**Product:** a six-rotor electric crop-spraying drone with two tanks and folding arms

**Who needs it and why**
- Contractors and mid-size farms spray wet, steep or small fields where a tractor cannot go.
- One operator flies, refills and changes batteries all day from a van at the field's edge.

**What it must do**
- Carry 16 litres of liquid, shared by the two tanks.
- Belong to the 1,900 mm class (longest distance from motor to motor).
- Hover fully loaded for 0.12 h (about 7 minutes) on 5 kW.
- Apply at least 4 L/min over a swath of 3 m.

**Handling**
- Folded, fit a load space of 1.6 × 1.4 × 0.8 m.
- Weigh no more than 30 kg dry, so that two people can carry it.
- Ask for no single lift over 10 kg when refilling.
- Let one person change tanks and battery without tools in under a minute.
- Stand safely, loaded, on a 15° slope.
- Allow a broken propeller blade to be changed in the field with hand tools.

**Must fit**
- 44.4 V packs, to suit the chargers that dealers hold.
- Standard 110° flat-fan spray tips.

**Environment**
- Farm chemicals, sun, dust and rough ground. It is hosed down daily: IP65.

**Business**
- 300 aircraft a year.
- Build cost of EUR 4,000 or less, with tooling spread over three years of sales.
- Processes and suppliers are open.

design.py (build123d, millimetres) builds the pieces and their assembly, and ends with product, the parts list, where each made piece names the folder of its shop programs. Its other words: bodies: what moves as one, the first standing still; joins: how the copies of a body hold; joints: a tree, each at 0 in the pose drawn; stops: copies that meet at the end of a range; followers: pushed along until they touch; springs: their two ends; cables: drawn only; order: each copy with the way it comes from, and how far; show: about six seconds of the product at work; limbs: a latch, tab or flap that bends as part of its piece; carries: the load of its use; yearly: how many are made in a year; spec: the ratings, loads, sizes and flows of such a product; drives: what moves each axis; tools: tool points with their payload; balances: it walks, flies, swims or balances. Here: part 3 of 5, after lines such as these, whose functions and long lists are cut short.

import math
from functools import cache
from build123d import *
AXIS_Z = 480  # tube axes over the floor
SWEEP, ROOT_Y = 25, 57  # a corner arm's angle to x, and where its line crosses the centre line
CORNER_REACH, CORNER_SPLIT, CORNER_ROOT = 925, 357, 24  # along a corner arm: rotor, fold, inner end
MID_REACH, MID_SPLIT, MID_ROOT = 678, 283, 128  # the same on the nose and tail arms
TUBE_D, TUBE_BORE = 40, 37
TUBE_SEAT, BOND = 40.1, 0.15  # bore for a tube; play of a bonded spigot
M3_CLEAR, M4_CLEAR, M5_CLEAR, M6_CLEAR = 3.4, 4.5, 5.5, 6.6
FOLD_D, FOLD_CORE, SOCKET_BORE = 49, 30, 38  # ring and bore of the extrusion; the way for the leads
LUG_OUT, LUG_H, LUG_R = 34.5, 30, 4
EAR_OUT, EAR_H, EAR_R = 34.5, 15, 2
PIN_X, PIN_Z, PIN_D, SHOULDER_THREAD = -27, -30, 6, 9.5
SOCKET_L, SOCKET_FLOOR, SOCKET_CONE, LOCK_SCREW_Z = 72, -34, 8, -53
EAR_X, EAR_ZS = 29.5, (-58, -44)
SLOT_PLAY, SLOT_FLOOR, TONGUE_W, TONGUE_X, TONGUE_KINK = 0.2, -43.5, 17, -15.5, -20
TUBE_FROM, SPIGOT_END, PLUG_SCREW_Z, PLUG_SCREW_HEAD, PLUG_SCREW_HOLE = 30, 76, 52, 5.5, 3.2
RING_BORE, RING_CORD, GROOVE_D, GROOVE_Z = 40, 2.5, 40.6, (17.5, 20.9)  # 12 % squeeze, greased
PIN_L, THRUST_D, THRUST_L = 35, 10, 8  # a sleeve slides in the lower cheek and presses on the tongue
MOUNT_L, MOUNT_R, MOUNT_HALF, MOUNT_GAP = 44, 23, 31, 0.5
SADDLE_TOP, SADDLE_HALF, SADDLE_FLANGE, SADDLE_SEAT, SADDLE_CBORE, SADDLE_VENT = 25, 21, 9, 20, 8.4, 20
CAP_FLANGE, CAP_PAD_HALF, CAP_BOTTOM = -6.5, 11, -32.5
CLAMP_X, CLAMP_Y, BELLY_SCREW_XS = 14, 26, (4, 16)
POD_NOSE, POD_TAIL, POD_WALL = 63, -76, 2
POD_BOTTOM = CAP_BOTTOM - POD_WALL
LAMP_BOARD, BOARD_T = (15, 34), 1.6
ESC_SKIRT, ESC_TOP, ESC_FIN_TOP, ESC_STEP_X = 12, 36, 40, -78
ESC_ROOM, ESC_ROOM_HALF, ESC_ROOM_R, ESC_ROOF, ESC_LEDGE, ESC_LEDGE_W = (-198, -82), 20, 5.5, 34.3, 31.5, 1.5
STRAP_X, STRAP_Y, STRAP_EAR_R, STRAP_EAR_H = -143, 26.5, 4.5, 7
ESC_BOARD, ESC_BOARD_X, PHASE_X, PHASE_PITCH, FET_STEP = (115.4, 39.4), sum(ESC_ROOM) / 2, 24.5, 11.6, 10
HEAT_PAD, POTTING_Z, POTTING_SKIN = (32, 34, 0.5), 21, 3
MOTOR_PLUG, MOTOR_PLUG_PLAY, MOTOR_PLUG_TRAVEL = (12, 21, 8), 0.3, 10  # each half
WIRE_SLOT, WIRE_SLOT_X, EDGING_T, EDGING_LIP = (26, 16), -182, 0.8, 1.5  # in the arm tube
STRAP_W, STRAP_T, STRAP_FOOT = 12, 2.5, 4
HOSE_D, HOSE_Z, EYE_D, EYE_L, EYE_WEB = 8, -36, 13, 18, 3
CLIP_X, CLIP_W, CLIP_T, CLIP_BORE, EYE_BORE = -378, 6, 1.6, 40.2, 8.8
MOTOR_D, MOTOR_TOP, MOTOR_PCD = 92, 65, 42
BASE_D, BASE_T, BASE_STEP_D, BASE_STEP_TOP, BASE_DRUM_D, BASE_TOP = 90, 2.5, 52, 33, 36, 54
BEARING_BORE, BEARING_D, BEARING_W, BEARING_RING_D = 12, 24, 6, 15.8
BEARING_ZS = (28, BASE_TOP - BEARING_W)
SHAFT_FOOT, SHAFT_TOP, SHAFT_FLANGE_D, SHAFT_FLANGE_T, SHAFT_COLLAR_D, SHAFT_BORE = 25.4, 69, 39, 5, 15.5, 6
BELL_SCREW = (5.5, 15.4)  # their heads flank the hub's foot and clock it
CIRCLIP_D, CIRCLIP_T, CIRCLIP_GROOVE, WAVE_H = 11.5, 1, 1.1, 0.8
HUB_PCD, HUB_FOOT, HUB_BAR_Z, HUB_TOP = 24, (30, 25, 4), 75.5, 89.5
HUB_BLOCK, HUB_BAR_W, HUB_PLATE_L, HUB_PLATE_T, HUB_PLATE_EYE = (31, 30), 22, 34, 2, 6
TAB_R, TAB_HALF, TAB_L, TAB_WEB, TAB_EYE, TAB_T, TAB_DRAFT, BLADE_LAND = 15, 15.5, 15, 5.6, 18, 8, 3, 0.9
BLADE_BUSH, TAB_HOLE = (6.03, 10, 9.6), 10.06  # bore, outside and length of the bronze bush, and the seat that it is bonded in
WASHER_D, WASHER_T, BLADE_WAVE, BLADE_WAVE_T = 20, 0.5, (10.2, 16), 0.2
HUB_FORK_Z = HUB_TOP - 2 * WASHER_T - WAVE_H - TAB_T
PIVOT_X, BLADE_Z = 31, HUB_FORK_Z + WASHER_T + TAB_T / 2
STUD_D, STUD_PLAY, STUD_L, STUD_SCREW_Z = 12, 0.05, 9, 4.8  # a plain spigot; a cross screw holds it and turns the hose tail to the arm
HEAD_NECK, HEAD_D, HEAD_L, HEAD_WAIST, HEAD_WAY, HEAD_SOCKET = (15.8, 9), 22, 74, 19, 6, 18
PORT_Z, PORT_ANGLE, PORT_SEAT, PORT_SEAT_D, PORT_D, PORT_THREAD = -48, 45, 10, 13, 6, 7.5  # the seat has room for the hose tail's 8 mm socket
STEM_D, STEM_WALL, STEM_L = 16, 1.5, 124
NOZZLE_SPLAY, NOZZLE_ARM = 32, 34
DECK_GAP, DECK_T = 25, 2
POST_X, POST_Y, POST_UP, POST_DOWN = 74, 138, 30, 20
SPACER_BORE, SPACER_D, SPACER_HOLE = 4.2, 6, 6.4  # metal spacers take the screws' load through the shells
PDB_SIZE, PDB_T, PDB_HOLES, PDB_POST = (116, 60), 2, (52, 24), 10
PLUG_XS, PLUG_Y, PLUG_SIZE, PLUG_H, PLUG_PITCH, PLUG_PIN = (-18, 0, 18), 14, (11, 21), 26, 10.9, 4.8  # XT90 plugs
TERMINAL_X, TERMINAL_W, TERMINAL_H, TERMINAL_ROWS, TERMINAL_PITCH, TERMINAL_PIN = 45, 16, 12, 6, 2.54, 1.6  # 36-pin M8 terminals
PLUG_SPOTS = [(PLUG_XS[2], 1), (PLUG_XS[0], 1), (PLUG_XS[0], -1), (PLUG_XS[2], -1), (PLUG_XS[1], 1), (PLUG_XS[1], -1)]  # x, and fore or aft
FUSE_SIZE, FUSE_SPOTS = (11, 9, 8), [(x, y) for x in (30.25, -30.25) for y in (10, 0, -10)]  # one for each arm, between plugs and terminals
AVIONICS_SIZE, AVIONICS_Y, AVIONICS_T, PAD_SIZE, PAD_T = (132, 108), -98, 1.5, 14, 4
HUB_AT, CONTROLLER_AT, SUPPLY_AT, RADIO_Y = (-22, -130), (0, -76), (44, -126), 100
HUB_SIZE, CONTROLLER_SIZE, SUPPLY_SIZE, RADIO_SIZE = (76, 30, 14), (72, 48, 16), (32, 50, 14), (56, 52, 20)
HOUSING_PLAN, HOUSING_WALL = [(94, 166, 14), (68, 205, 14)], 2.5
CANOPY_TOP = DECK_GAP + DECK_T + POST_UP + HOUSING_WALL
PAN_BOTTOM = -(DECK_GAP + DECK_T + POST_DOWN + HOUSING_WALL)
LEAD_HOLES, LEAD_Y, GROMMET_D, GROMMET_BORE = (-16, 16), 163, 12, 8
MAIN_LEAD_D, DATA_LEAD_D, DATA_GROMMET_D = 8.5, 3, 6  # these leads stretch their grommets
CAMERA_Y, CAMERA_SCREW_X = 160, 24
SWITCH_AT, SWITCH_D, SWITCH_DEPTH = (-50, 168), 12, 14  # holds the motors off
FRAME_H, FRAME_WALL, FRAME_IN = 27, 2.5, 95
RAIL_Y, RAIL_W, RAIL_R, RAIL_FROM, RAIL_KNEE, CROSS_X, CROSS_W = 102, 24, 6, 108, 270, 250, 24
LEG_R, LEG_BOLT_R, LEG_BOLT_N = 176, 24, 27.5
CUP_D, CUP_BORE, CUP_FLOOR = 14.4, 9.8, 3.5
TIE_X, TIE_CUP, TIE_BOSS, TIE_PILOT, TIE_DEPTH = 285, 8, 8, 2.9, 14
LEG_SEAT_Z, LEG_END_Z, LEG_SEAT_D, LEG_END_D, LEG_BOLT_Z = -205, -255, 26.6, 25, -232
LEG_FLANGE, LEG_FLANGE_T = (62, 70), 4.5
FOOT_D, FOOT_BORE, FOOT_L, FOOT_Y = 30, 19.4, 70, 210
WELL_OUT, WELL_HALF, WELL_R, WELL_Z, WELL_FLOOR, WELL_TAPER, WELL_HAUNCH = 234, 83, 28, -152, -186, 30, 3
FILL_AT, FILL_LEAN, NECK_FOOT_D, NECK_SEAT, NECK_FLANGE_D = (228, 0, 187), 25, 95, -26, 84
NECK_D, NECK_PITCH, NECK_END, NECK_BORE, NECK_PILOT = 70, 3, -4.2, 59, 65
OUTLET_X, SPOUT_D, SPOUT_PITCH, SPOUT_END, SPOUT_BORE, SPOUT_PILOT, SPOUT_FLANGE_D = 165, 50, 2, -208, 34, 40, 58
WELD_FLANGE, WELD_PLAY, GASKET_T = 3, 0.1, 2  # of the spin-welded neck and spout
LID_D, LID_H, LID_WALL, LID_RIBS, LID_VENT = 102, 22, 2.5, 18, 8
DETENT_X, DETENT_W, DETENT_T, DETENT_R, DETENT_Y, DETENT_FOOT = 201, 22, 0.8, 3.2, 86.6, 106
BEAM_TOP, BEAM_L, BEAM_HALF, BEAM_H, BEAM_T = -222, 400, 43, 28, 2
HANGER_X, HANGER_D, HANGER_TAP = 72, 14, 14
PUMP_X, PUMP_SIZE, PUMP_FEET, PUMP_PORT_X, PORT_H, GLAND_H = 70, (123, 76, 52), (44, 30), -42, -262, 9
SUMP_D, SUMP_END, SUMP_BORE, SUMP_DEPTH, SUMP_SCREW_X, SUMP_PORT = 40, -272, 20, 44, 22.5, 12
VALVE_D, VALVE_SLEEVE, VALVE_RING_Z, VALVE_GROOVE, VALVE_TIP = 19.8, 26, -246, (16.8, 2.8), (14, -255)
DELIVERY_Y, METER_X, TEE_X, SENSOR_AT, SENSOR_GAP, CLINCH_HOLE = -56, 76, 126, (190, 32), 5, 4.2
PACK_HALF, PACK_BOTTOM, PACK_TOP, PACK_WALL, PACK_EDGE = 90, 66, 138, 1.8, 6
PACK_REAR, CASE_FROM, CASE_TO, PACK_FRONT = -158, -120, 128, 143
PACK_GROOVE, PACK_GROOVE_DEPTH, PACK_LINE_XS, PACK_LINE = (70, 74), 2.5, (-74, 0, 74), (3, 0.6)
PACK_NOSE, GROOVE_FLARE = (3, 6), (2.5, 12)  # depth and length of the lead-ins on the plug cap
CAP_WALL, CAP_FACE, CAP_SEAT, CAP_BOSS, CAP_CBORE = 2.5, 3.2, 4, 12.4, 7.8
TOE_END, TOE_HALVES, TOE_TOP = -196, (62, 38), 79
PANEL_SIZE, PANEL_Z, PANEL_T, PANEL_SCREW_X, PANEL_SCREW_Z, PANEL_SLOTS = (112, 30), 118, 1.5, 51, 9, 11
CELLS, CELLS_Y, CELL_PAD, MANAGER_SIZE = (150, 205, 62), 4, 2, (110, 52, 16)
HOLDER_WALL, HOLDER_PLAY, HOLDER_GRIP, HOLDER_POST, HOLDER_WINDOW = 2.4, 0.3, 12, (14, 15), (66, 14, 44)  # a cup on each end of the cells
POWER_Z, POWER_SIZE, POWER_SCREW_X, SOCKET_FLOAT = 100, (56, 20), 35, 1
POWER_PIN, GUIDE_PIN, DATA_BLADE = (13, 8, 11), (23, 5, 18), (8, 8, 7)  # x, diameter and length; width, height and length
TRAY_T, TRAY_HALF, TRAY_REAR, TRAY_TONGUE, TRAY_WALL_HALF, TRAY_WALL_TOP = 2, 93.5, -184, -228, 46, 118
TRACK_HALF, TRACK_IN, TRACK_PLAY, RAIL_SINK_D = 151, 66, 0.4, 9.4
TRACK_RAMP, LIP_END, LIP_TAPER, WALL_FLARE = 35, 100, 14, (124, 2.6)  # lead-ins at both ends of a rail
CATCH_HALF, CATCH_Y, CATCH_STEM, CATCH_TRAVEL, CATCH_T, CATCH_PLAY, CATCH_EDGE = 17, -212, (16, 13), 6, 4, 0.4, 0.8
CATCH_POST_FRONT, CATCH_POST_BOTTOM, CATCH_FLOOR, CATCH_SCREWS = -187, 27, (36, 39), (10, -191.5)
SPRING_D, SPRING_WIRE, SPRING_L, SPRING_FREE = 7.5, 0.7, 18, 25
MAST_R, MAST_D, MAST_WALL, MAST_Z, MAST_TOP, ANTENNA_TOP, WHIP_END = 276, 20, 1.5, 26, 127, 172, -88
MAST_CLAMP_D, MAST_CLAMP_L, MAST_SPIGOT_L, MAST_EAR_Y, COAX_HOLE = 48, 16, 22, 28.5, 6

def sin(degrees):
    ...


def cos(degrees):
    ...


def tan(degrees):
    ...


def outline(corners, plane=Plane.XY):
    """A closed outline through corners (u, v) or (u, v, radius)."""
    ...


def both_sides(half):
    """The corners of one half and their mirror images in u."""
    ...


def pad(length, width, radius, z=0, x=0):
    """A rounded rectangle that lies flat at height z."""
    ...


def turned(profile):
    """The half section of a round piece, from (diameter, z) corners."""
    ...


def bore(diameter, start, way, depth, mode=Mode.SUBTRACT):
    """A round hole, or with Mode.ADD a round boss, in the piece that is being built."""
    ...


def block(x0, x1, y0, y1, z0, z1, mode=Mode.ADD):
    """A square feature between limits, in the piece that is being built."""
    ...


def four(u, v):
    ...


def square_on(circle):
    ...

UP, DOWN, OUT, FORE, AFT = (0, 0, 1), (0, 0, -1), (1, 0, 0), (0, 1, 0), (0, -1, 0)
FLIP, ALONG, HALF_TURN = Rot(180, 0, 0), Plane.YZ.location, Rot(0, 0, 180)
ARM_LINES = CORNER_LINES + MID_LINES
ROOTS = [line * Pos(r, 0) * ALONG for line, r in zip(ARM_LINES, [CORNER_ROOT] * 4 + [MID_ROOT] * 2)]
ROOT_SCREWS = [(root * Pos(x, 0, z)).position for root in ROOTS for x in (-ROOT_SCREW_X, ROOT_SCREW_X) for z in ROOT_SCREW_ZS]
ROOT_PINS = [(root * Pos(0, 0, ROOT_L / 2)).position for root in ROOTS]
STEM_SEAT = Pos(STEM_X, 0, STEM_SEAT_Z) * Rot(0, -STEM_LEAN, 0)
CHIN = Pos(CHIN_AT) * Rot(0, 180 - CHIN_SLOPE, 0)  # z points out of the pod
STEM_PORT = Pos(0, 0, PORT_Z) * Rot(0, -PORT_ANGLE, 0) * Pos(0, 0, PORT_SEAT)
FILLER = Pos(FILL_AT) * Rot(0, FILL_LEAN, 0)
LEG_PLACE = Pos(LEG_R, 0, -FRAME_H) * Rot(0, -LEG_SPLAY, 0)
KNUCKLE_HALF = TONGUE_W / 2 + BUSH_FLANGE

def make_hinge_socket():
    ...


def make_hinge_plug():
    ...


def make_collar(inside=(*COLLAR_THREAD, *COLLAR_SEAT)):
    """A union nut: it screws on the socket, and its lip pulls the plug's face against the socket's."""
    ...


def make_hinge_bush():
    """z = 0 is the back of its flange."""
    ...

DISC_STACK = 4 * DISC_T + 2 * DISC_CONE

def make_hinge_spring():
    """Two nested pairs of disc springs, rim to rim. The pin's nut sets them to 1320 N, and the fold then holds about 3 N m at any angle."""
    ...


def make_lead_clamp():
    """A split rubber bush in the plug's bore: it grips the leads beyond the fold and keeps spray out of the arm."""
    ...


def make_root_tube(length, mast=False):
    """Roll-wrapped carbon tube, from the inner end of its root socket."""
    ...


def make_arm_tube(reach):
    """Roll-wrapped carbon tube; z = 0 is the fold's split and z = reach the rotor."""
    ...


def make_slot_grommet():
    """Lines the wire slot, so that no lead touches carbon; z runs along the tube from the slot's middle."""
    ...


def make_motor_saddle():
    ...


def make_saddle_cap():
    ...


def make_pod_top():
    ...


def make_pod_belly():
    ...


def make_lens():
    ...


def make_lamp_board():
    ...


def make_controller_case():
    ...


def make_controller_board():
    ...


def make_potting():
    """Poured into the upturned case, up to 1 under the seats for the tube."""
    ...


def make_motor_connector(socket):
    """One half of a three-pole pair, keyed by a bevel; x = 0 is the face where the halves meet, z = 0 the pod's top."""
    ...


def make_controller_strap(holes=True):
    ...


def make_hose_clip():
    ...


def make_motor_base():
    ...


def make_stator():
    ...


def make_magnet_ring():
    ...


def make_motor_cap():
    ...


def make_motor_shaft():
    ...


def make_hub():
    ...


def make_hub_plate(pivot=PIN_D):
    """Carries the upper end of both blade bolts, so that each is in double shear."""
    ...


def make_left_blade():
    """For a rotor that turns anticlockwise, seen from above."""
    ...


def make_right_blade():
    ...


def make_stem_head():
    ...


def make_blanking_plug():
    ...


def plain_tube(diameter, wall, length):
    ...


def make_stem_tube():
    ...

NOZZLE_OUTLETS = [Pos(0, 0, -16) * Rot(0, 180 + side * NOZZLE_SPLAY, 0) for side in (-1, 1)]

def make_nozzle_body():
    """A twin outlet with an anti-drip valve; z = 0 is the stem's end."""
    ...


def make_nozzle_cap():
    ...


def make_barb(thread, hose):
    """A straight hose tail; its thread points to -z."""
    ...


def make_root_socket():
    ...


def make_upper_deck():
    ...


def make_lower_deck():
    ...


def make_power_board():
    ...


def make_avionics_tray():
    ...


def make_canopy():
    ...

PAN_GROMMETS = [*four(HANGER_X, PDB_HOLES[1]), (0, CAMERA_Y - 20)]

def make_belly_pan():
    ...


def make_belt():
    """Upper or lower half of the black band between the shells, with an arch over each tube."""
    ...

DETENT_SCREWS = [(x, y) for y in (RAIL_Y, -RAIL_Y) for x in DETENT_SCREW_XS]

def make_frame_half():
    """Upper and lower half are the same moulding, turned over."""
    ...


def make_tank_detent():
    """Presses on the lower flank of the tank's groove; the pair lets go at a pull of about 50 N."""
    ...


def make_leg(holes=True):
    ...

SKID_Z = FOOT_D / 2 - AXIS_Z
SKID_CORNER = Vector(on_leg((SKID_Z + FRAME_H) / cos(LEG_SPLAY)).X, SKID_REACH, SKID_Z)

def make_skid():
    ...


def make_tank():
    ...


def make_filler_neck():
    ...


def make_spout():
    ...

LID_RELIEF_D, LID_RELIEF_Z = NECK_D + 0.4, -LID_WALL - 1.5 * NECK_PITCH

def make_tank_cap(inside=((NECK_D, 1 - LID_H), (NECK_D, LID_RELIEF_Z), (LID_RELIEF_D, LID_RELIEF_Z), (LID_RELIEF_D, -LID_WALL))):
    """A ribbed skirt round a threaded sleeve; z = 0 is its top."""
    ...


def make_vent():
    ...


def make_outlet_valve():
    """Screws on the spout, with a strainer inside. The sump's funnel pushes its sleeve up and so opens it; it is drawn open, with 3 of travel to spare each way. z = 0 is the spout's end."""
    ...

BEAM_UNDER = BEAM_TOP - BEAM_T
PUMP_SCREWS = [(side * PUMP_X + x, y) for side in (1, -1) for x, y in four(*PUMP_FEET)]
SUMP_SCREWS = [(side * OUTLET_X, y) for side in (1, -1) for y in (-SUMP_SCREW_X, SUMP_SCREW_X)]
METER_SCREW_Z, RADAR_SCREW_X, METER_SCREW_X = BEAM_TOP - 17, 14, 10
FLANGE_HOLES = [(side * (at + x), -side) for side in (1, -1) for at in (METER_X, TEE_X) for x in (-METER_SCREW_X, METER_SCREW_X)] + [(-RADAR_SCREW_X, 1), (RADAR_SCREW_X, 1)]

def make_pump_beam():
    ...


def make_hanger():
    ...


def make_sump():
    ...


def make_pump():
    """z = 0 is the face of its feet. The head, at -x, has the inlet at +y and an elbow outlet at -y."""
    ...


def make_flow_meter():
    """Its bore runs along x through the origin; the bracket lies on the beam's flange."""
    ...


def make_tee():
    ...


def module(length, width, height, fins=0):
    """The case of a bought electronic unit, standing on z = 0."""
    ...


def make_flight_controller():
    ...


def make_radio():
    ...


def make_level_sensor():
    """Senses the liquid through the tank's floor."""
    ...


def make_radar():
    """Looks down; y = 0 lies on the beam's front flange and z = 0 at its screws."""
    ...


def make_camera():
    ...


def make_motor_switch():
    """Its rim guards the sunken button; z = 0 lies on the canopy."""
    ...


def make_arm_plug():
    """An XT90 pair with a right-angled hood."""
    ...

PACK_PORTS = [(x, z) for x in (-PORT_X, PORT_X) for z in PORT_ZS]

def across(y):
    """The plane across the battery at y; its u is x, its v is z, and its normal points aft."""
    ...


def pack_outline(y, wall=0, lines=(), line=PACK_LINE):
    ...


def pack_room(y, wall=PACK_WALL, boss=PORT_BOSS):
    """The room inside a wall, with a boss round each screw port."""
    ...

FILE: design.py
def pack_nose(wall=0):
    """The lead-in on the battery's nose: bevels at both sides and below."""
    depth, length = PACK_NOSE
    rows = [(PACK_FRONT - 3 * length, wall - 2 * depth), (PACK_FRONT, wall + depth)]
    with BuildPart() as nose:
        loft([outline(both_sides([(PACK_HALF - inset, PACK_BOTTOM + inset), (PACK_HALF - inset, PACK_TOP + 1)]), across(y)) for y, inset in rows], ruled=True)
    return nose.part


def make_plug_cap():
    with BuildPart() as room:
        extrude(pack_room(CASE_TO, CAP_WALL, CAP_BOSS), PACK_FRONT - CASE_TO - 3, dir=FORE)
        add(pack_nose(CAP_WALL), mode=Mode.INTERSECT)
    with BuildPart() as cap:
        extrude(pack_outline(CASE_TO), PACK_FRONT - CASE_TO, dir=FORE)
        add(pack_nose(), mode=Mode.INTERSECT)
        add(room.part, mode=Mode.SUBTRACT)
        flare = [(PACK_FRONT - GROOVE_FLARE[1], PACK_GROOVE[0]), (PACK_FRONT, PACK_GROOVE[0] - GROOVE_FLARE[0]), (PACK_FRONT, PACK_GROOVE[0])]
        for side in (-1, 1):
            extrude(outline(flare, Plane.YZ.offset(side * PACK_HALF)), PACK_GROOVE_DEPTH, both=True, mode=Mode.SUBTRACT)
        width, height = POWER_SIZE
        block(-width / 2 - 0.3, width / 2 + 0.3, CASE_TO, PACK_FRONT, POWER_Z - height / 2 - 0.3, POWER_Z + height / 2 + 0.3, Mode.SUBTRACT)
        for x in (-POWER_SCREW_X, POWER_SCREW_X):
            bore(8, (x, PACK_FRONT - 1, POWER_Z), AFT, 6, Mode.ADD)
            bore(M3_CLEAR, (x, PACK_FRONT, POWER_Z), AFT, 7)
            bore(6.4, (x, PACK_FRONT, POWER_Z), AFT, 4)
        for x, z in PACK_PORTS:
            bore(M4_CLEAR, (x, CASE_TO, z), FORE, CAP_SEAT)
            bore(8, (x, CASE_TO + CAP_SEAT, z), FORE, PACK_FRONT - CASE_TO)
    return cap.part


CELLS_Z = PACK_BOTTOM + PACK_WALL + HOLDER_WALL
CELLS_MID, HOLDER_FACE = CELLS_Z + CELLS[2] / 2, CELLS[1] / 2 + CELL_PAD + HOLDER_WALL


def make_cell_holder():
    """A cup over one end of the cells. It slides between the case's screw ports, and its four posts stand on the end cap. y = 0 is the middle of the cells."""
    inner, low, top = CELLS[0] / 2 + HOLDER_PLAY, PACK_BOTTOM + PACK_WALL, PACK_TOP - PACK_WALL - 2 * HOLDER_PLAY
    outer, mouth, end = inner + HOLDER_WALL, CELLS[1] / 2 - HOLDER_GRIP, CASE_TO - CELLS_Y
    with BuildPart() as holder:
        block(-outer, outer, mouth, end, low, top)
        chamfer(holder.edges().filter_by(Axis.X), 1)
        block(-inner, inner, mouth, HOLDER_FACE - HOLDER_WALL, CELLS_Z, top - HOLDER_WALL, Mode.SUBTRACT)
        block(-inner, inner, HOLDER_FACE, end, CELLS_Z, top - HOLDER_WALL, Mode.SUBTRACT)
        block(HOLDER_POST[0] - outer, outer - HOLDER_POST[0], HOLDER_FACE, end, low, top, Mode.SUBTRACT)
        block(-outer, outer, HOLDER_FACE, end, low + HOLDER_POST[1], top - HOLDER_POST[1], Mode.SUBTRACT)
        with BuildSketch(across(HOLDER_FACE)):
            with Locations((-HOLDER_WINDOW[0], CELLS_MID), (HOLDER_WINDOW[0], CELLS_MID)):
                RectangleRounded(*HOLDER_WINDOW[1:], 3)  # for the cells' straps and sense leads
        extrude(amount=HOLDER_WALL, mode=Mode.SUBTRACT)
    return holder.part


def make_battery_panel():
    with BuildPart() as panel:
        with BuildSketch():
            RectangleRounded(*PANEL_SIZE, 3)
            with Locations((0, -4)):
                with GridLocations(7, 0, PANEL_SLOTS, 1):
                    SlotOverall(12, 3, rotation=90, mode=Mode.SUBTRACT)
            with Locations((0, PANEL_SCREW_Z)):
                with GridLocations(PANEL_SCREW_X, 0, 3, 1):
                    Circle(M3_CLEAR / 2, mode=Mode.SUBTRACT)
        extrude(amount=PANEL_T)
    return panel.part


def make_power_connector(socket):
    """One half of the blind-mating, anti-spark pair; y = 0 is the face where the halves meet. The guide pins find the plug first, and the socket floats in its flange."""
    with BuildPart() as half:
        width, height = POWER_SIZE
        way, flange = (1, TRAY_T) if socket else (-1, 7)
        block(-width / 2, width / 2, *sorted((0, way * (28 if socket else 20))), -height / 2, height / 2)
        block(-POWER_SCREW_X - 5, POWER_SCREW_X + 5, *sorted((way * flange, way * (flange + 6))), -height / 2, height / 2)
        for x in (-POWER_SCREW_X, POWER_SCREW_X):
            bore(3, (x, way * flange, 0), (0, way, 0), 6)
        play, mode = (0, Mode.ADD) if socket else (0.1, Mode.SUBTRACT)
        for x, diameter, length in (POWER_PIN, GUIDE_PIN):
            for side in (-1, 1):
                bore(diameter + play, (side * x, 0, 0), AFT, length + 10 * play, mode)
        across_x, across_z = (size / 2 + play for size in DATA_BLADE[:2])
        block(-across_x, across_x, -DATA_BLADE[2] - 10 * play, 0, -across_z, across_z, mode)
        if socket:
            chamfer(half.edges().group_by(Axis.Y)[0], 2)
    return half.part


TRAY_TOP = CANOPY_TOP + TRAY_T


SOCKET_WINDOW = [size + 2 * SOCKET_FLOAT + 0.6 for size in POWER_SIZE]


def tray_floor():
    bend = PACK_FRONT - TRAY_T
    half = [(CATCH_HALF, TRAY_TONGUE, 3), (CATCH_HALF, CATCH_Y, 3), (2 * CATCH_HALF, TRAY_REAR, 3), (TRAY_HALF - 30, TRAY_REAR, 8), (TRAY_HALF, -TRACK_HALF - 5, 8), (TRAY_HALF, TRACK_HALF, 3),
            (TRAY_WALL_HALF + 3, TRACK_HALF), (TRAY_WALL_HALF + 3, bend - 3), (TRAY_WALL_HALF, bend - 3), (TRAY_WALL_HALF, bend)]
    with BuildSketch() as floor:
        add(outline(both_sides(half)))
        with Locations(*[(x, CATCH_SCREWS[1]) for x in (-CATCH_SCREWS[0], CATCH_SCREWS[0])]):
            Circle(M3_CLEAR / 2, mode=Mode.SUBTRACT)
        with Locations(*four(POST_X, POST_Y)):
            Circle(M4_CLEAR / 2, mode=Mode.SUBTRACT)
        with GridLocations(0, 85, 1, 3):
            RectangleRounded(2 * TRACK_IN - 12, 68, 12, mode=Mode.SUBTRACT)  # lightening
        with Locations((0, CATCH_Y)):
            RectangleRounded(CATCH_STEM[0] + 1, CATCH_STEM[1] + 1, 2, mode=Mode.SUBTRACT)
    return floor.sketch


def make_battery_tray():
    bend, face = PACK_FRONT - TRAY_T, PACK_FRONT + TRAY_T
    with BuildPart() as tray:
        extrude(Pos(0, 0, CANOPY_TOP) * tray_floor(), TRAY_T, dir=UP)
        wall = [(bend - 1, CANOPY_TOP), (face, CANOPY_TOP, 2 * TRAY_T), (face, TRAY_WALL_TOP), (PACK_FRONT, TRAY_WALL_TOP), (PACK_FRONT, TRAY_TOP, TRAY_T), (bend - 1, TRAY_TOP)]
        extrude(outline(wall, Plane.YZ), TRAY_WALL_HALF, both=True)  # carries the socket and stops the battery
        with BuildSketch(across(face)):
            with Locations((0, POWER_Z)):
                Rectangle(*SOCKET_WINDOW)
                with GridLocations(2 * POWER_SCREW_X, 0, 2, 1):
                    Circle(M3_CLEAR / 2)
        extrude(amount=TRAY_T, mode=Mode.SUBTRACT)
    return tray.part


def track_section():
    """The right-hand rail; its lip runs in the battery's groove."""
    side, low, high = PACK_HALF + TRACK_PLAY, PACK_GROOVE[0] + TRACK_PLAY, PACK_GROOVE[1] - TRACK_PLAY
    lip = PACK_HALF - PACK_GROOVE_DEPTH + TRACK_PLAY
    return outline([(TRACK_IN, TRAY_TOP), (TRAY_HALF, TRAY_TOP), (TRAY_HALF, high, 1), (lip, high, 0.5), (lip, low, 0.5), (side, low), (side, PACK_BOTTOM), (TRACK_IN, PACK_BOTTOM, 0.5)], Plane.XZ)


TRACK_WALL = PACK_HALF + TRACK_PLAY
TRACK_MOUTH = [(TRACK_WALL - PACK_GROOVE_DEPTH - 1, LIP_END - LIP_TAPER), (TRACK_WALL, LIP_END), (TRACK_WALL, WALL_FLARE[0]), (TRACK_WALL + WALL_FLARE[1], TRACK_HALF)]


def make_battery_rail():
    """The lips stop short of the ends, so that the battery's nose is set down on the bed between flared walls."""
    with BuildPart() as rail:
        extrude(track_section(), TRACK_HALF, both=True)
        rise = PACK_GROOVE[1] - TRAY_TOP
        extrude(outline(both_sides([(TRACK_HALF, TRAY_TOP), (TRACK_HALF - rise / tan(TRACK_RAMP), PACK_GROOVE[1])]), Plane.YZ), 2 * TRAY_HALF, dir=OUT, mode=Mode.INTERSECT)
        for way in (-1, 1):
            mouth = [(x, way * y) for x, y in TRACK_MOUTH + [(TRACK_MOUTH[0][0], TRACK_HALF)]]
            extrude(outline(mouth, Plane.XY.offset(PACK_BOTTOM)), rise, dir=UP, mode=Mode.SUBTRACT)
        for y in (-POST_Y, POST_Y):
            with Locations((POST_X, y, PACK_BOTTOM)):
                CounterSinkHole(M4_CLEAR / 2, RAIL_SINK_D / 2, counter_sink_angle=90)
    return rail.part


def make_catch_post():
    with BuildPart() as post:
        side = [(TRAY_TONGUE, CANOPY_TOP), (TRAY_TONGUE, CATCH_POST_BOTTOM + 6), (TRAY_TONGUE + 6, CATCH_POST_BOTTOM), (-205.5, CATCH_POST_BOTTOM), (-205.5, 34), (CATCH_POST_FRONT, CANOPY_TOP - 1.5), (CATCH_POST_FRONT, CANOPY_TOP)]
        extrude(outline(side, Plane.YZ), CATCH_HALF, both=True)
        extrude(Pos(0, CATCH_Y, 0) * pad(CATCH_STEM[0] + 0.6, CATCH_STEM[1] + 0.6, 2, CATCH_FLOOR[1]), CANOPY_TOP, mode=Mode.SUBTRACT)
        bore(M3_CLEAR, (0, CATCH_Y, CATCH_POST_BOTTOM), UP, CANOPY_TOP)
        bore(7, (0, CATCH_Y, CATCH_POST_BOTTOM), UP, CATCH_FLOOR[0] - CATCH_POST_BOTTOM)
        for x in (-CATCH_SCREWS[0], CATCH_SCREWS[0]):
            bore(2.4, (x, CATCH_SCREWS[1], CANOPY_TOP), DOWN, 9)
    return post.part


def make_catch():
    with BuildPart() as catch:
        low, face = TRAY_TOP + CATCH_TRAVEL, TOE_END - CATCH_PLAY
        side = [(face, low), (face, low + CATCH_T - CATCH_EDGE), (face - 2 * CATCH_EDGE, low + CATCH_T), (TRAY_TONGUE + 9, low + CATCH_T), (TRAY_TONGUE, low + 1), (TRAY_TONGUE, low)]
        extrude(outline(side, Plane.YZ), CATCH_HALF, both=True)  # the battery is set down on it and holds it down until it is home
        foot = CATCH_FLOOR[1] + CATCH_TRAVEL + 1
        extrude(Pos(0, CATCH_Y, 0) * pad(*CATCH_STEM, 2, foot), low - foot)
        bore(SPRING_D + 0.7, (0, CATCH_Y, foot), UP, CATCH_FLOOR[1] + SPRING_L - foot)
        bore(2.4, (0, CATCH_Y, foot), UP, low + 2 - foot)
    return catch.part


def make_catch_spring():
    return plain_tube(SPRING_D, SPRING_WIRE, SPRING_L)


# ---------------------------------------------------------------- antennas

def make_mast_clamp():
    with BuildPart() as clamp:
        half, spigot = MAST_CLAMP_L / 2, MAST_D - 2 * MAST_WALL - 0.3
        bore(MAST_CLAMP_D, (-half, 0, 0), OUT, MAST_CLAMP_L, Mode.ADD)
        block(-half, half, 0, MAST_EAR_Y + 5, -6, 6)
        block(-half, half, -MAST_D / 2, MAST_D / 2, -MAST_Z, MAST_Z)
        bore(spigot, (0, 0, MAST_Z), UP, MAST_SPIGOT_L, Mode.ADD)
        bore(TUBE_SEAT, (-half, 0, 0), OUT, MAST_CLAMP_L)
        block(-half, half, 0, MAST_CLAMP_D, -1, 1, Mode.SUBTRACT)
        bore(M4_CLEAR, (0, MAST_EAR_Y, -6), UP, 12)
        bore(COAX_HOLE + 2, (0, 0, -MAST_Z), UP, 2 * MAST_Z + MAST_SPIGOT_L)
    return clamp.part


def make_mast():
    return plain_tube(MAST_D, MAST_WALL, MAST_TOP - MAST_Z)


def make_antenna():
    with BuildPart() as antenna:
        spigot = MAST_D - 2 * MAST_WALL - 0.1
        revolve(turned([(0, MAST_TOP - 14), (spigot, MAST_TOP - 14), (spigot, MAST_TOP), (MAST_D + 2, MAST_TOP), (MAST_D + 2, ANTENNA_TOP, 2), (0, ANTENNA_TOP)]), Axis.Z)
    return antenna.part


def make_whip():
    with BuildPart() as whip:
        stud = COAX_HOLE + 1.9
        revolve(turned([(0, 5 - MAST_Z), (stud, 5 - MAST_Z), (stud, -MAST_Z), (16, -MAST_Z), (14, WHIP_END, 4), (0, WHIP_END)]), Axis.Z)
    return whip.part

# ---------------------------------------------------------------- standard parts

def socket_head(profile, key):
    with BuildPart() as screw:
        revolve(turned(profile), Axis.Z)
        top = max(z for d, z, *r in profile)
        with BuildSketch(Plane.XY.offset(top)):
            RegularPolygon(key / 2, 6, major_radius=False)
        extrude(amount=-0.55 * key, mode=Mode.SUBTRACT)
    return screw.part


def shank(d, length):
    return [(0, -length), (0.77 * d, -length), (d, 0.12 * d - length)]


@cache
def cap_screw(d, length):
    head, key = {3: (5.5, 2.5), 4: (7, 3), 5: (8.5, 4)}[d]
    return socket_head(shank(d, length) + [(d, 0), (head, 0), (head, 0.9 * d), (0.9 * head, d), (0, d)], key)


@cache
def button_screw(d, length):
    head, key = {3: (5.7, 2), 4: (7.6, 2.5), 6: (10.5, 4), 8: (14, 5)}[d]
    return socket_head(shank(d, length) + [(d, 0), (head, 0), (head, 0.08 * d), (0.85 * head, 0.3 * d), (0.5 * head, 0.55 * d), (0, 0.55 * d)], key)


@cache
def set_screw(d, length):
    return socket_head(shank(d, length) + [(d, 0), (0, 0)], d / 2)


@cache
def sunk_screw(d, length):
    return socket_head(shank(d, length) + [(d, -0.62 * d), (2.24 * d, 0), (0, 0)], 0.62 * d)


@cache
def tapping_screw(d, length):
    return socket_head([(0, -length), (0.2 * d, -length), (d, 0.8 * d - length), (d, 0), (1.9 * d, 0), (1.9 * d, 0.45 * d), (1.3 * d, 0.8 * d), (0, 0.8 * d)], 0.7 * d)


def shoulder_screw(length):
    """ISO 7379: a 6 mm shoulder with an M5 end; z = 0 is the shoulder's foot."""
    return socket_head(shank(5, SHOULDER_THREAD) + [(5, 0), (PIN_D - 0.03, 0), (PIN_D - 0.03, length), (10, length), (10, length + 4), (9, length + 4.5), (0, length + 4.5)], 3)


@cache
def lock_nut(d):
    flats, height, ring = {4: (7, 3.2, 5), 5: (8, 4.7, 6.2)}[d]
    with BuildPart() as nut:
        with BuildSketch():
            RegularPolygon(flats / 2, 6, major_radius=False)
        extrude(amount=height)
        bore(flats - 0.5, (0, 0, height), UP, ring - height, Mode.ADD)
        bore(d, (0, 0, 0), UP, ring)
    return nut.part


@cache
def standoff(d, length):
    with BuildPart() as post:
        with BuildSketch():
            RegularPolygon((d + 3) / 2 if d > 3 else 2.75, 6, major_radius=False)
        extrude(amount=length)
        bore(d, (0, 0, 0), UP, length)
    return post.part


def o_ring(bore_d, cord):
    with BuildPart() as ring:
        Torus((bore_d + cord) / 2, cord / 2)
    return ring.part


def grommet(top, hole=GROMMET_D, way=GROMMET_BORE):
    """For a wall from z = 0 to top."""
    with BuildPart() as ring:
        rim = hole + 4
        revolve(turned([(way, -1.5), (rim, -1.5), (rim, 0), (hole, 0), (hole, top), (rim, top), (rim, top + 1.5), (way, top + 1.5)]), Axis.Z)
    return ring.part


def clinch_nut():
    """M3; z = 0 is the sheet's face."""
    with BuildPart() as nut:
        revolve(turned([(3, -0.9), (CLINCH_HOLE, -0.9), (CLINCH_HOLE, 0), (6.3, 0), (6.3, 1.5), (3, 1.5)]), Axis.Z)
    return nut.part


def make_blade_spring():
    """A washer with three waves, pressed from 1.23 high to give 30 N."""
    wave = (WAVE_H - BLADE_WAVE_T) / 2
    rims = [Edge.make_spline([(d / 2 * cos(a), d / 2 * sin(a), wave + wave * cos(3 * a)) for a in range(0, 360, 10)], periodic=True) for d in BLADE_WAVE]
    with BuildPart() as washer:
        extrude(Face.make_surface_from_curves(*rims), BLADE_WAVE_T, dir=UP)
    return washer.part


def circlip():
    """DIN 471, 12 x 1."""
    with BuildPart() as ring:
        with BuildSketch():
            with Locations((0, 0.36)):
                Circle(CIRCLIP_D / 2 + 1.44)
            with Locations((0, -6.2)):
                Rectangle(10, 4.6)
            Circle(CIRCLIP_D / 2, mode=Mode.SUBTRACT)
            Rectangle(3.3, CIRCLIP_D, align=(Align.CENTER, Align.MAX), mode=Mode.SUBTRACT)
            with Locations((-3.35, -6.6), (3.35, -6.6)):
                Circle(0.85, mode=Mode.SUBTRACT)
        extrude(amount=CIRCLIP_T)
    return ring.part


def ring(bore_d, outside, height):
    return plain_tube(outside, (outside - bore_d) / 2, height)


def slab(length, width, height):
    with BuildPart() as piece:
        extrude(pad(length, width, 1), height)
    return piece.part


# ---------------------------------------------------------------- places

BODY = Pos(0, 0, AXIS_Z)
SIDES = [BODY, BODY * HALF_TURN]  # right and left
HEADINGS = [SWEEP, 180 - SWEEP, 180 + SWEEP, -SWEEP, 90, -90]
SPLITS, REACHES = [CORNER_SPLIT] * 4 + [MID_SPLIT] * 2, [CORNER_REACH] * 4 + [MID_REACH] * 2
LINES = [BODY * line for line in ARM_LINES]
FOLDS = [line * Pos(split_r, 0) * ALONG for line, split_r in zip(LINES, SPLITS)]
PODS = [line * Pos(reach, 0) for line, reach in zip(LINES, REACHES)]
SPIN = [1, -1, 1, -1, 1, -1]  # 1 is anticlockwise, seen from above
HUB_ANGLES = [-50, 39, -52, -60, 30, 34]  # to the x axis, at rest
BLADE_BENDS = [(-16, 17), (0, 0), (3, -3), (0, 0), (13, -12), (0, 0)]
ROTORS = [pod * Rot(0, 0, angle - heading) for pod, angle, heading in zip(PODS, HUB_ANGLES, HEADINGS)]
PIVOTS = [[rotor * Rot(0, 0, 180 * j) * Pos(PIVOT_X, 0) * Rot(0, 0, bend) for j, bend in enumerate(bends)] for rotor, bends in zip(ROTORS, BLADE_BENDS)]
STEMS = [pod * STEM_SEAT for pod in PODS[:4]]
STEM_END = HEAD_SOCKET - HEAD_L - STEM_L
LEGS = [line * LEG_PLACE for line in LINES[:4]]
DETENTS = [side * Pos(DETENT_X, 0) * turn for side in SIDES for turn in (Pos(), HALF_TURN)]
MAST_ARMS = (1, 3)
MASTS = [LINES[k] * Pos(MAST_R, 0) for k in MAST_ARMS]
Z_TO_Y, Z_TO_AFT = Rot(-90, 0, 0), Rot(90, 0, 0)
DECK_TOP = DECK_GAP + DECK_T
PDB_Z = PDB_POST - DECK_GAP
PDB_TOP = PDB_Z + PDB_T
AVIONICS_TOP = DECK_TOP + PAD_T + AVIONICS_T
ESC_BOARD_Z = ESC_LEDGE - BOARD_T
PUMP_PORT = PUMP_X + PUMP_PORT_X


def spot(place, x=0, y=0, z=0):
    return [round(v, 3) for v in (place * Pos(x, y, z)).position]


def heading(place, x=0, y=0, z=0):
    return [round(v, 5) for v in ((place * Pos(x, y, z)).position - place.position).normalized()]


if __name__ == "__main__":
    lower_post, upper_post, board_post = standoff(4, POST_DOWN), standoff(4, POST_UP), standoff(3, PDB_POST)
    shell_spacer = ring(SPACER_BORE, SPACER_D, HOUSING_WALL)
    root_socket, belt, frame_half, leg, skid = make_root_socket(), make_belt(), make_frame_half(), make_leg(), make_skid()
    corner_root_length, mid_root_length = CORNER_SPLIT + SOCKET_FLOOR - CORNER_ROOT, MID_SPLIT + SOCKET_FLOOR - MID_ROOT
    corner_root, mast_root, mid_root = make_root_tube(corner_root_length), make_root_tube(corner_root_length, mast=True), make_root_tube(mid_root_length)
    arm_plug, arm_fuse, terminal, damper = make_arm_plug(), slab(*FUSE_SIZE), slab(TERMINAL_W, TERMINAL_W, TERMINAL_H), slab(PAD_SIZE, PAD_SIZE, PAD_T)
    pan_grommet, lead_grommet, deck_grommet, beam_nut = grommet(HOUSING_WALL), grommet(HOUSING_WALL, way=MAIN_LEAD_D), grommet(DECK_T), clinch_nut()
    cell_holder, cell_pad = make_cell_holder(), slab(CELLS[0], CELLS[1] - 2 * HOLDER_GRIP - 6, CELL_PAD)
    cell_cushion = slab(2 * HOLDER_WINDOW[0] - HOLDER_WINDOW[1] - 2, CELLS[2] - 2, CELL_PAD)
    foot, rail, hanger, sump = ring(FOOT_BORE, FOOT_D, FOOT_L), make_battery_rail(), make_hanger(), make_sump()
    pump, meter, tee, level_sensor, suction_tail = make_pump(), make_flow_meter(), make_tee(), make_level_sensor(), make_barb(SUMP_PORT, 12)
    mast_clamp, mast, antenna, whip = make_mast_clamp(), make_mast(), make_antenna(), make_whip()
    hinge_socket, hinge_plug, collar, collar_ring = make_hinge_socket(), make_hinge_plug(), make_collar(), o_ring(GROOVE_D, RING_CORD)
    hinge_pin, hinge_bush, lead_clamp = shoulder_screw(PIN_L), make_hinge_bush(), make_lead_clamp()
    thrust_sleeve, hinge_spring, slot_grommet = ring(PIN_D + 0.03, THRUST_D - 0.04, THRUST_L), make_hinge_spring(), make_slot_grommet()
    heat_pad, potting, motor_socket, motor_plug = slab(*HEAT_PAD), make_potting(), make_motor_connector(True), make_motor_connector(False)
    long_tube, short_tube = make_arm_tube(CORNER_REACH - CORNER_SPLIT), make_arm_tube(MID_REACH - MID_SPLIT)
    saddle, saddle_cap, pod_top, pod_belly, lens, lamp_board = make_motor_saddle(), make_saddle_cap(), make_pod_top(), make_pod_belly(), make_lens(), make_lamp_board()
    controller_case, controller_board, strap, hose_clip = make_controller_case(), make_controller_board(), make_controller_strap(), make_hose_clip()
    motor_base, stator, magnet_ring, motor_cap, shaft = make_motor_base(), make_stator(), make_magnet_ring(), make_motor_cap(), make_motor_shaft()
    outer_ring, inner_ring = ring(BEARING_RING_D + 0.1, BEARING_D, BEARING_W), ring(BEARING_BORE, BEARING_RING_D, BEARING_W)
    wave_washer, shaft_clip = ring(BEARING_BORE + 0.2, SHAFT_COLLAR_D, WAVE_H), circlip()
    hub, hub_plate, left_blade, right_blade = make_hub(), make_hub_plate(), make_left_blade(), make_right_blade()
    blade_washer, blade_bush, blade_bolt = ring(BLADE_BUSH[1], WASHER_D, WASHER_T), ring(*BLADE_BUSH), shoulder_screw(HUB_TOP + HUB_PLATE_T - HUB_BAR_Z)
    blade_spring, blanking_plug, tank_detent = make_blade_spring(), make_blanking_plug(), make_tank_detent()
    stem_head, stem_tail, stem_tube, nozzle_body, nozzle_cap = make_stem_head(), make_barb(PORT_D, HOSE_D), make_stem_tube(), make_nozzle_body(), make_nozzle_cap()
    tank, tank_cap, vent, outlet_valve, valve_ring = make_tank(), make_tank_cap(), make_vent(), make_outlet_valve(), o_ring(VALVE_GROOVE[0], 2)
    filler_neck, spout, cap_gasket = make_filler_neck(), make_spout(), ring(NECK_BORE - 1, LID_RELIEF_D, GASKET_T)
    assembly = Compound(children=[
        BODY * Pos(0, 0, -DECK_TOP) * make_lower_deck(),  # Lower deck
        *[BODY * Pos(x, y, -DECK_TOP) * deck_grommet for x, y in four(HANGER_X, PDB_HOLES[1])],  # Deck grommet
        BODY * Pos(0, 0, DECK_GAP) * make_upper_deck(),  # Upper deck
        *[BODY * root * root_socket for root in ROOTS],  # Root socket
        *[BODY * Pos(p.X, p.Y, -DECK_TOP) * FLIP * button_screw(4, 8) for p in ROOT_SCREWS],  # Deck screw
        *[BODY * Pos(p.X, p.Y, DECK_TOP) * button_screw(4, 8) for p in ROOT_SCREWS],  # Deck screw
        *[BODY * Pos(p.X, p.Y, DECK_TOP) * button_screw(4, 10) for p in ROOT_PINS],  # Root screw
        *[BODY * ROOTS[k] * corner_root for k in (0, 2)],  # Corner root tube
        *[BODY * ROOTS[k] * mast_root for k in MAST_ARMS],  # Mast root tube
        *[BODY * root * mid_root for root in ROOTS[4:]],  # Short root tube
        *[BODY * Pos(x, y, -DECK_TOP - POST_DOWN) * lower_post for x, y in four(POST_X, POST_Y)],  # Lower standoff
        *[BODY * Pos(x, y, DECK_TOP) * upper_post for x, y in four(POST_X, POST_Y)],  # Upper standoff
        *[BODY * Pos(x, y, -DECK_GAP) * button_screw(4, 8) for x, y in four(POST_X, POST_Y)],  # Standoff screw
        *[BODY * Pos(x, y, DECK_GAP) * FLIP * button_screw(4, 8) for x, y in four(POST_X, POST_Y)],  # Standoff screw
        *[BODY * Pos(x, y, -DECK_GAP) * board_post for x, y in four(*PDB_HOLES)],  # Board spacer
        BODY * Pos(0, 0, PDB_Z) * make_power_board(),  # Power board
        *[BODY * Pos(x, y, -DECK_TOP) * FLIP * button_screw(3, 6) for x, y in four(*PDB_HOLES)],  # Board screw
        *[BODY * Pos(x, y, PDB_TOP) * button_screw(3, 6) for x, y in four(*PDB_HOLES)],  # Board screw
        *[BODY * Pos(x, way * PLUG_Y, PDB_TOP) * Rot(0, 0, 90 - 90 * way) * arm_plug for x, way in PLUG_SPOTS],  # Arm plug
        *[BODY * Pos(x, 0, PDB_TOP) * terminal for x in (TERMINAL_X, -TERMINAL_X)],  # Power terminal
        *[BODY * Pos(x, y, PDB_TOP) * arm_fuse for x, y in FUSE_SPOTS],  # Arm fuse
        *[BODY * Pos(x, AVIONICS_Y + y, DECK_TOP) * damper for x, y in ((52, 40), (-52, 40), (-44, -40), (44, -40))],  # Damping pad
        BODY * Pos(0, AVIONICS_Y, DECK_TOP + PAD_T) * make_avionics_tray(),  # Avionics tray
        BODY * Pos(*CONTROLLER_AT, AVIONICS_TOP) * make_flight_controller(),  # Flight controller
        BODY * Pos(*HUB_AT, AVIONICS_TOP) * module(*HUB_SIZE),  # Bus hub
        BODY * Pos(*SUPPLY_AT, AVIONICS_TOP) * module(*SUPPLY_SIZE, fins=5),  # Power module
        *[BODY * Pos(x, RADIO_Y + 14, DECK_TOP) * damper for x in (-20, 20)],  # Damping pad
        BODY * Pos(0, RADIO_Y, DECK_TOP + PAD_T) * make_radio(),  # Radio
        *[BODY * turn * belt for turn in (Pos(), FLIP)],  # Belt
        BODY * make_canopy(),  # Canopy
        BODY * Pos(*SWITCH_AT, CANOPY_TOP) * make_motor_switch(),  # Motor switch
        BODY * make_belly_pan(),  # Belly pan
        *[BODY * Pos(x, y, z) * shell_spacer for z in (PAN_BOTTOM, CANOPY_TOP - HOUSING_WALL) for x, y in four(POST_X, POST_Y)],  # Shell spacer
        *[BODY * Pos(x, y, PAN_BOTTOM) * FLIP * button_screw(4, 10) for x, y in four(POST_X, POST_Y)],  # Pan screw
        *[BODY * Pos(x, y, PAN_BOTTOM) * pan_grommet for x, y in PAN_GROMMETS],  # Grommet
        *[BODY * Pos(x, LEAD_Y, CANOPY_TOP - HOUSING_WALL) * lead_grommet for x in LEAD_HOLES],  # Lead grommet
        BODY * Pos(0, LEAD_Y, CANOPY_TOP - HOUSING_WALL) * grommet(HOUSING_WALL, DATA_GROMMET_D, DATA_LEAD_D),  # Data grommet
        BODY * Pos(0, CAMERA_Y, PAN_BOTTOM) * make_camera(),  # Camera
        *[BODY * Pos(x, CAMERA_Y, PAN_BOTTOM + HOUSING_WALL) * button_screw(3, 8) for x in (-CAMERA_SCREW_X, CAMERA_SCREW_X)],  # Camera screw
        BODY * make_battery_tray(),  # Battery tray
        *[side * rail for side in SIDES],  # Battery rail
        *[BODY * Pos(x, y, PACK_BOTTOM - 0.2) * sunk_screw(4, 16) for x, y in four(POST_X, POST_Y)],  # Rail screw
        BODY * Pos(0, PACK_FRONT, POWER_Z) * make_power_connector(True),  # Battery socket
        *[BODY * Pos(x, PACK_FRONT, POWER_Z) * Z_TO_AFT * button_screw(3, 8) for x in (-POWER_SCREW_X, POWER_SCREW_X)],  # Socket screw
        BODY * make_catch_post(),  # Catch post
        *[BODY * Pos(x, CATCH_SCREWS[1], TRAY_TOP) * tapping_screw(2.9, 9.5) for x in (-CATCH_SCREWS[0], CATCH_SCREWS[0])],  # Post screw
        BODY * make_catch(),  # Catch
        BODY * Pos(0, CATCH_Y, CATCH_FLOOR[1]) * make_catch_spring(),  # Catch spring
        BODY * Pos(0, CATCH_Y, CATCH_FLOOR[0]) * FLIP * tapping_screw(2.9, 32),  # Catch screw
        *[side * turn * frame_half for turn in (Pos(), FLIP) for side in SIDES],  # Frame half
        *[side * turn * Pos(TIE_X, RAIL_Y, CUP_FLOOR) * tapping_screw(3.5, 13) for turn in (Pos(), FLIP) for side in SIDES],  # Frame screw
        *[place * tank_detent for place in DETENTS],  # Tank detent
        *[side * Pos(x, y, -FRAME_H - DETENT_T) * FLIP * tapping_screw(2.9, 9.5) for side in SIDES for x, y in DETENT_SCREWS],  # Detent screw
        *[place * leg for place in LEGS],  # Leg
        *[line * Pos(LEG_R + r, n, CUP_FLOOR) * cap_screw(5, 45) for line in LINES[:4] for r, n in four(LEG_BOLT_R, LEG_BOLT_N)],  # Leg bolt
        *[line * Pos(LEG_R + r, n, -FRAME_H - LEG_FLANGE_T) * FLIP * lock_nut(5) for line in LINES[:4] for r, n in four(LEG_BOLT_R, LEG_BOLT_N)],  # Leg nut
        *[side * skid for side in SIDES],  # Skid
        *[place * Pos(0, 12.95, LEG_BOLT_Z) * Z_TO_Y * button_screw(4, 35) for place in LEGS],  # Skid bolt
        *[place * Pos(0, -12.95, LEG_BOLT_Z) * Z_TO_AFT * lock_nut(4) for place in LEGS],  # Skid nut
        *[side * Pos(SKID_CORNER.X, y - FOOT_L / 2, SKID_Z) * Z_TO_Y * foot for side in SIDES for y in (-FOOT_Y, FOOT_Y)],  # Foot
        *[side * Pos(HANGER_X, 0, BEAM_TOP) * hanger for side in SIDES],  # Hanger
        *[side * Pos(HANGER_X, 0, -DECK_GAP) * button_screw(6, 12) for side in SIDES],  # Hanger screw
        *[side * Pos(HANGER_X, 0, BEAM_UNDER) * FLIP * button_screw(6, 12) for side in SIDES],  # Hanger screw
        BODY * make_pump_beam(),  # Pump beam
        *[BODY * Pos(x, side * (BEAM_HALF - BEAM_T), METER_SCREW_Z) * Rot(90 * side, 0, 0) * beam_nut for x, side in FLANGE_HOLES],  # Beam nut
        *[side * Pos(PUMP_X, 0, BEAM_UNDER) * pump for side in SIDES],  # Pump
        *[BODY * Pos(x, y, BEAM_TOP) * button_screw(4, 10) for x, y in PUMP_SCREWS + SUMP_SCREWS],  # Beam screw
        *[side * Pos(OUTLET_X, 0, BEAM_UNDER) * sump for side in SIDES],  # Sump
        *[side * Pos(OUTLET_X, SUMP_D / 2 - 2, PORT_H) * Z_TO_Y * suction_tail for side in SIDES],  # Suction tail
        *[side * Pos(METER_X, DELIVERY_Y, PORT_H) * meter for side in SIDES],  # Flow meter
        *[side * Pos(METER_X + x, -BEAM_HALF - 6, METER_SCREW_Z) * Z_TO_AFT * button_screw(3, 10) for side in SIDES for x in (-METER_SCREW_X, METER_SCREW_X)],  # Meter screw
        *[side * Pos(TEE_X, DELIVERY_Y, PORT_H) * tee for side in SIDES],  # Hose tee
        *[side * Pos(TEE_X + x, -BEAM_HALF - 6, METER_SCREW_Z) * Z_TO_AFT * button_screw(3, 10) for side in SIDES for x in (-METER_SCREW_X, METER_SCREW_X)],  # Tee screw
        *[side * Pos(*SENSOR_AT, BEAM_TOP) * level_sensor for side in SIDES],  # Level sensor
        BODY * Pos(0, BEAM_HALF, METER_SCREW_Z) * make_radar(),  # Height radar
        *[BODY * Pos(x, BEAM_HALF + 6, METER_SCREW_Z) * Z_TO_Y * button_screw(3, 10) for x in (-RADAR_SCREW_X, RADAR_SCREW_X)],  # Meter screw
        *[place * mast_clamp for place in MASTS],  # Mast clamp
        *[place * Pos(0, MAST_EAR_Y, 6) * cap_screw(4, 20) for place in MASTS],  # Mast screw
        *[place * Pos(0, MAST_EAR_Y, -6) * FLIP * lock_nut(4) for place in MASTS],  # Mast nut
        *[place * Pos(0, 0, MAST_Z) * mast for place in MASTS],  # Mast
        *[place * antenna for place in MASTS],  # Satellite antenna
        *[place * whip for place in MASTS],  # Radio antenna
        *[fold * hinge_socket for fold in FOLDS],  # Hinge socket
        *[fold * Pos(EAR_X, EAR_H / 2, z) * Z_TO_Y * cap_screw(4, 14) for fold in FOLDS for z in EAR_ZS],  # Hinge screw
        *[fold * Pos(0, FOLD_D / 2, LOCK_SCREW_Z) * Z_TO_Y * set_screw(4, 6) for fold in FOLDS],  # Lock screw
        *[fold * Pos(PIN_X, LUG_H / 2 - PIN_L, PIN_Z) * Z_TO_Y * hinge_pin for fold in FOLDS],  # Hinge pin
        *[fold * Pos(PIN_X, -KNUCKLE_HALF, PIN_Z) * Z_TO_AFT * thrust_sleeve for fold in FOLDS],  # Thrust sleeve
        *[fold * Pos(PIN_X, -KNUCKLE_HALF - THRUST_L, PIN_Z) * Z_TO_AFT * hinge_spring for fold in FOLDS],  # Hinge spring
        *[fold * Pos(PIN_X, -KNUCKLE_HALF - THRUST_L - DISC_STACK, PIN_Z) * Z_TO_AFT * lock_nut(5) for fold in FOLDS],  # Hinge nut
        *[fold * hinge_plug for fold in FOLDS],  # Hinge plug
        *[fold * Pos(PIN_X, side * TONGUE_W / 2, PIN_Z) * Rot(-90 * side, 0, 0) * hinge_bush for fold in FOLDS for side in (-1, 1)],  # Hinge bush
        *[fold * Pos(0, 0, sum(GROOVE_Z) / 2) * collar_ring for fold in FOLDS],  # Collar ring
        *[fold * lead_clamp for fold in FOLDS],  # Lead clamp
        *[fold * collar for fold in FOLDS],  # Collar
        *[fold * long_tube for fold in FOLDS[:4]],  # Long arm tube
        *[fold * short_tube for fold in FOLDS[4:]],  # Short arm tube
        *[fold * Pos(0, -TUBE_D / 2, PLUG_SCREW_Z) * Z_TO_AFT * cap_screw(3, 5) for fold in FOLDS],  # Tube screw
        *[pod * Pos(CLIP_X, 0) * ALONG * hose_clip for pod in PODS[:4]],  # Hose clip
        *[pod * Pos(WIRE_SLOT_X, 0) * ALONG * slot_grommet for pod in PODS],  # Slot grommet
        *[pod * saddle for pod in PODS],  # Motor saddle
        *[pod * saddle_cap for pod in PODS],  # Saddle cap
        *[pod * Pos(x, y, CAP_FLANGE) * FLIP * cap_screw(4, 16) for pod in PODS for x, y in four(CLAMP_X, CLAMP_Y)],  # Clamp screw
        *[pod * Pos(x, y, SADDLE_SEAT) * FLIP * button_screw(4, 12) for pod in PODS for x, y in square_on(MOTOR_PCD)],  # Motor screw
        *[pod * pod_top for pod in PODS],  # Pod top
        *[pod * pod_belly for pod in PODS],  # Pod belly
        *[pod * Pos(x, 0, POD_BOTTOM) * FLIP * button_screw(4, 16) for pod in PODS for x in BELLY_SCREW_XS],  # Belly screw
        *[pod * CHIN * Pos(0, 0, -POD_WALL - BOARD_T) * lamp_board for pod in PODS],  # Lamp board
        *[pod * CHIN * lens for pod in PODS],  # Lens
        *[pod * controller_case for pod in PODS],  # Controller case
        *[pod * Pos(ESC_BOARD_X, 0, ESC_BOARD_Z) * controller_board for pod in PODS],  # Controller board
        *[pod * Pos(ESC_BOARD_X + PHASE_X, 0, ESC_ROOF - HEAT_PAD[2]) * heat_pad for pod in PODS],  # Thermal pad
        *[pod * potting for pod in PODS],  # Potting
        *[pod * Pos(ESC_STEP_X + MOTOR_PLUG[0], 0, SADDLE_TOP) * motor_socket for pod in PODS],  # Phase socket
        *[pod * Pos(ESC_STEP_X + MOTOR_PLUG[0], 0, SADDLE_TOP) * motor_plug for pod in PODS],  # Phase plug
        *[pod * Pos(STRAP_X - STRAP_W / 2, 0) * ALONG * strap for pod in PODS],  # Controller strap
        *[pod * Pos(STRAP_X, y, ESC_SKIRT - MOUNT_GAP - STRAP_FOOT + 0.05) * FLIP * cap_screw(3, 10) for pod in PODS for y in (-STRAP_Y, STRAP_Y)],  # Strap screw
        *[pod * motor_base for pod in PODS],  # Motor base
        *[pod * stator for pod in PODS],  # Stator
        *[pod * Pos(0, 0, z) * outer_ring for pod in PODS for z in BEARING_ZS],  # Bearing outer ring
        *[rotor * Pos(0, 0, z) * inner_ring for rotor in ROTORS for z in BEARING_ZS],  # Bearing inner ring
        *[rotor * Pos(0, 0, BASE_TOP) * wave_washer for rotor in ROTORS],  # Wave washer
        *[rotor * shaft for rotor in ROTORS],  # Motor shaft
        *[rotor * Pos(0, 0, BEARING_ZS[0] - CIRCLIP_T) * shaft_clip for rotor in ROTORS],  # Circlip
        *[rotor * magnet_ring for rotor in ROTORS],  # Magnet ring
        *[rotor * motor_cap for rotor in ROTORS],  # Motor cap
        *[rotor * Pos(x, y, MOTOR_TOP) * cap_screw(3, 8) for rotor in ROTORS for x, y in four(*BELL_SCREW)],  # Bell screw
        *[rotor * hub for rotor in ROTORS],  # Hub
        *[rotor * Pos(0, 0, HUB_TOP) * hub_plate for rotor in ROTORS],  # Hub plate
        *[rotor * Pos(x, y, HUB_TOP + HUB_PLATE_T) * button_screw(4, 35) for rotor in ROTORS for x, y in square_on(HUB_PCD)],  # Hub screw
        *[pivot * Pos(0, 0, z) * blade_washer for pair in PIVOTS for pivot in pair for z in (HUB_FORK_Z, HUB_TOP - WASHER_T)],  # Blade washer
        *[pivot * Pos(0, 0, HUB_BAR_Z) * blade_bolt for pair in PIVOTS for pivot in pair],  # Blade bolt
        *[pivot * Pos(0, 0, HUB_BAR_Z) * FLIP * lock_nut(5) for pair in PIVOTS for pivot in pair],  # Blade nut
        *[pivot * Pos(0, 0, (HUB_FORK_Z + HUB_TOP - BLADE_BUSH[2]) / 2) * blade_bush for pair in PIVOTS for pivot in pair],  # Blade bush
        *[pivot * Pos(0, 0, BLADE_Z + TAB_T / 2) * blade_spring for pair in PIVOTS for pivot in pair],  # Blade wave washer
        *[pivot * Pos(0, 0, BLADE_Z) * left_blade for pair, spin in zip(PIVOTS, SPIN) if spin > 0 for pivot in pair],  # Left blade
        *[pivot * Pos(0, 0, BLADE_Z) * right_blade for pair, spin in zip(PIVOTS, SPIN) if spin < 0 for pivot in pair],  # Right blade
        *[stem * stem_head for stem in STEMS],  # Stem head
        *[stem * Pos(0, CAP_PAD_HALF, STUD_SCREW_Z) * Z_TO_Y * cap_screw(4, 16) for stem in STEMS],  # Stem screw
        *[stem * STEM_PORT * stem_tail for stem in STEMS],  # Stem tail
        *[stem * Pos(0, 0, STEM_END) * stem_tube for stem in STEMS],  # Stem tube
        *[stem * Pos(0, 0, STEM_END) * nozzle_body for stem in STEMS],  # Nozzle body
        *[stem * Pos(0, 0, STEM_END) * outlet * Pos(0, 0, NOZZLE_ARM) * nozzle_cap for stem in STEMS for outlet in NOZZLE_OUTLETS],  # Nozzle

        *[pod * STEM_SEAT * blanking_plug for pod in PODS[4:]],  # Blanking plug
        *[side * tank for side in SIDES],  # Tank
        *[side * FILLER * Pos(0, 0, NECK_SEAT) * filler_neck for side in SIDES],  # Filler neck
        *[side * Pos(OUTLET_X, 0, WELL_FLOOR) * FLIP * spout for side in SIDES],  # Spout
        *[side * FILLER * tank_cap for side in SIDES],  # Tank cap
        *[side * FILLER * Pos(0, 0, -LID_WALL - GASKET_T) * cap_gasket for side in SIDES],  # Cap gasket
        *[side * FILLER * vent for side in SIDES],  # Vent
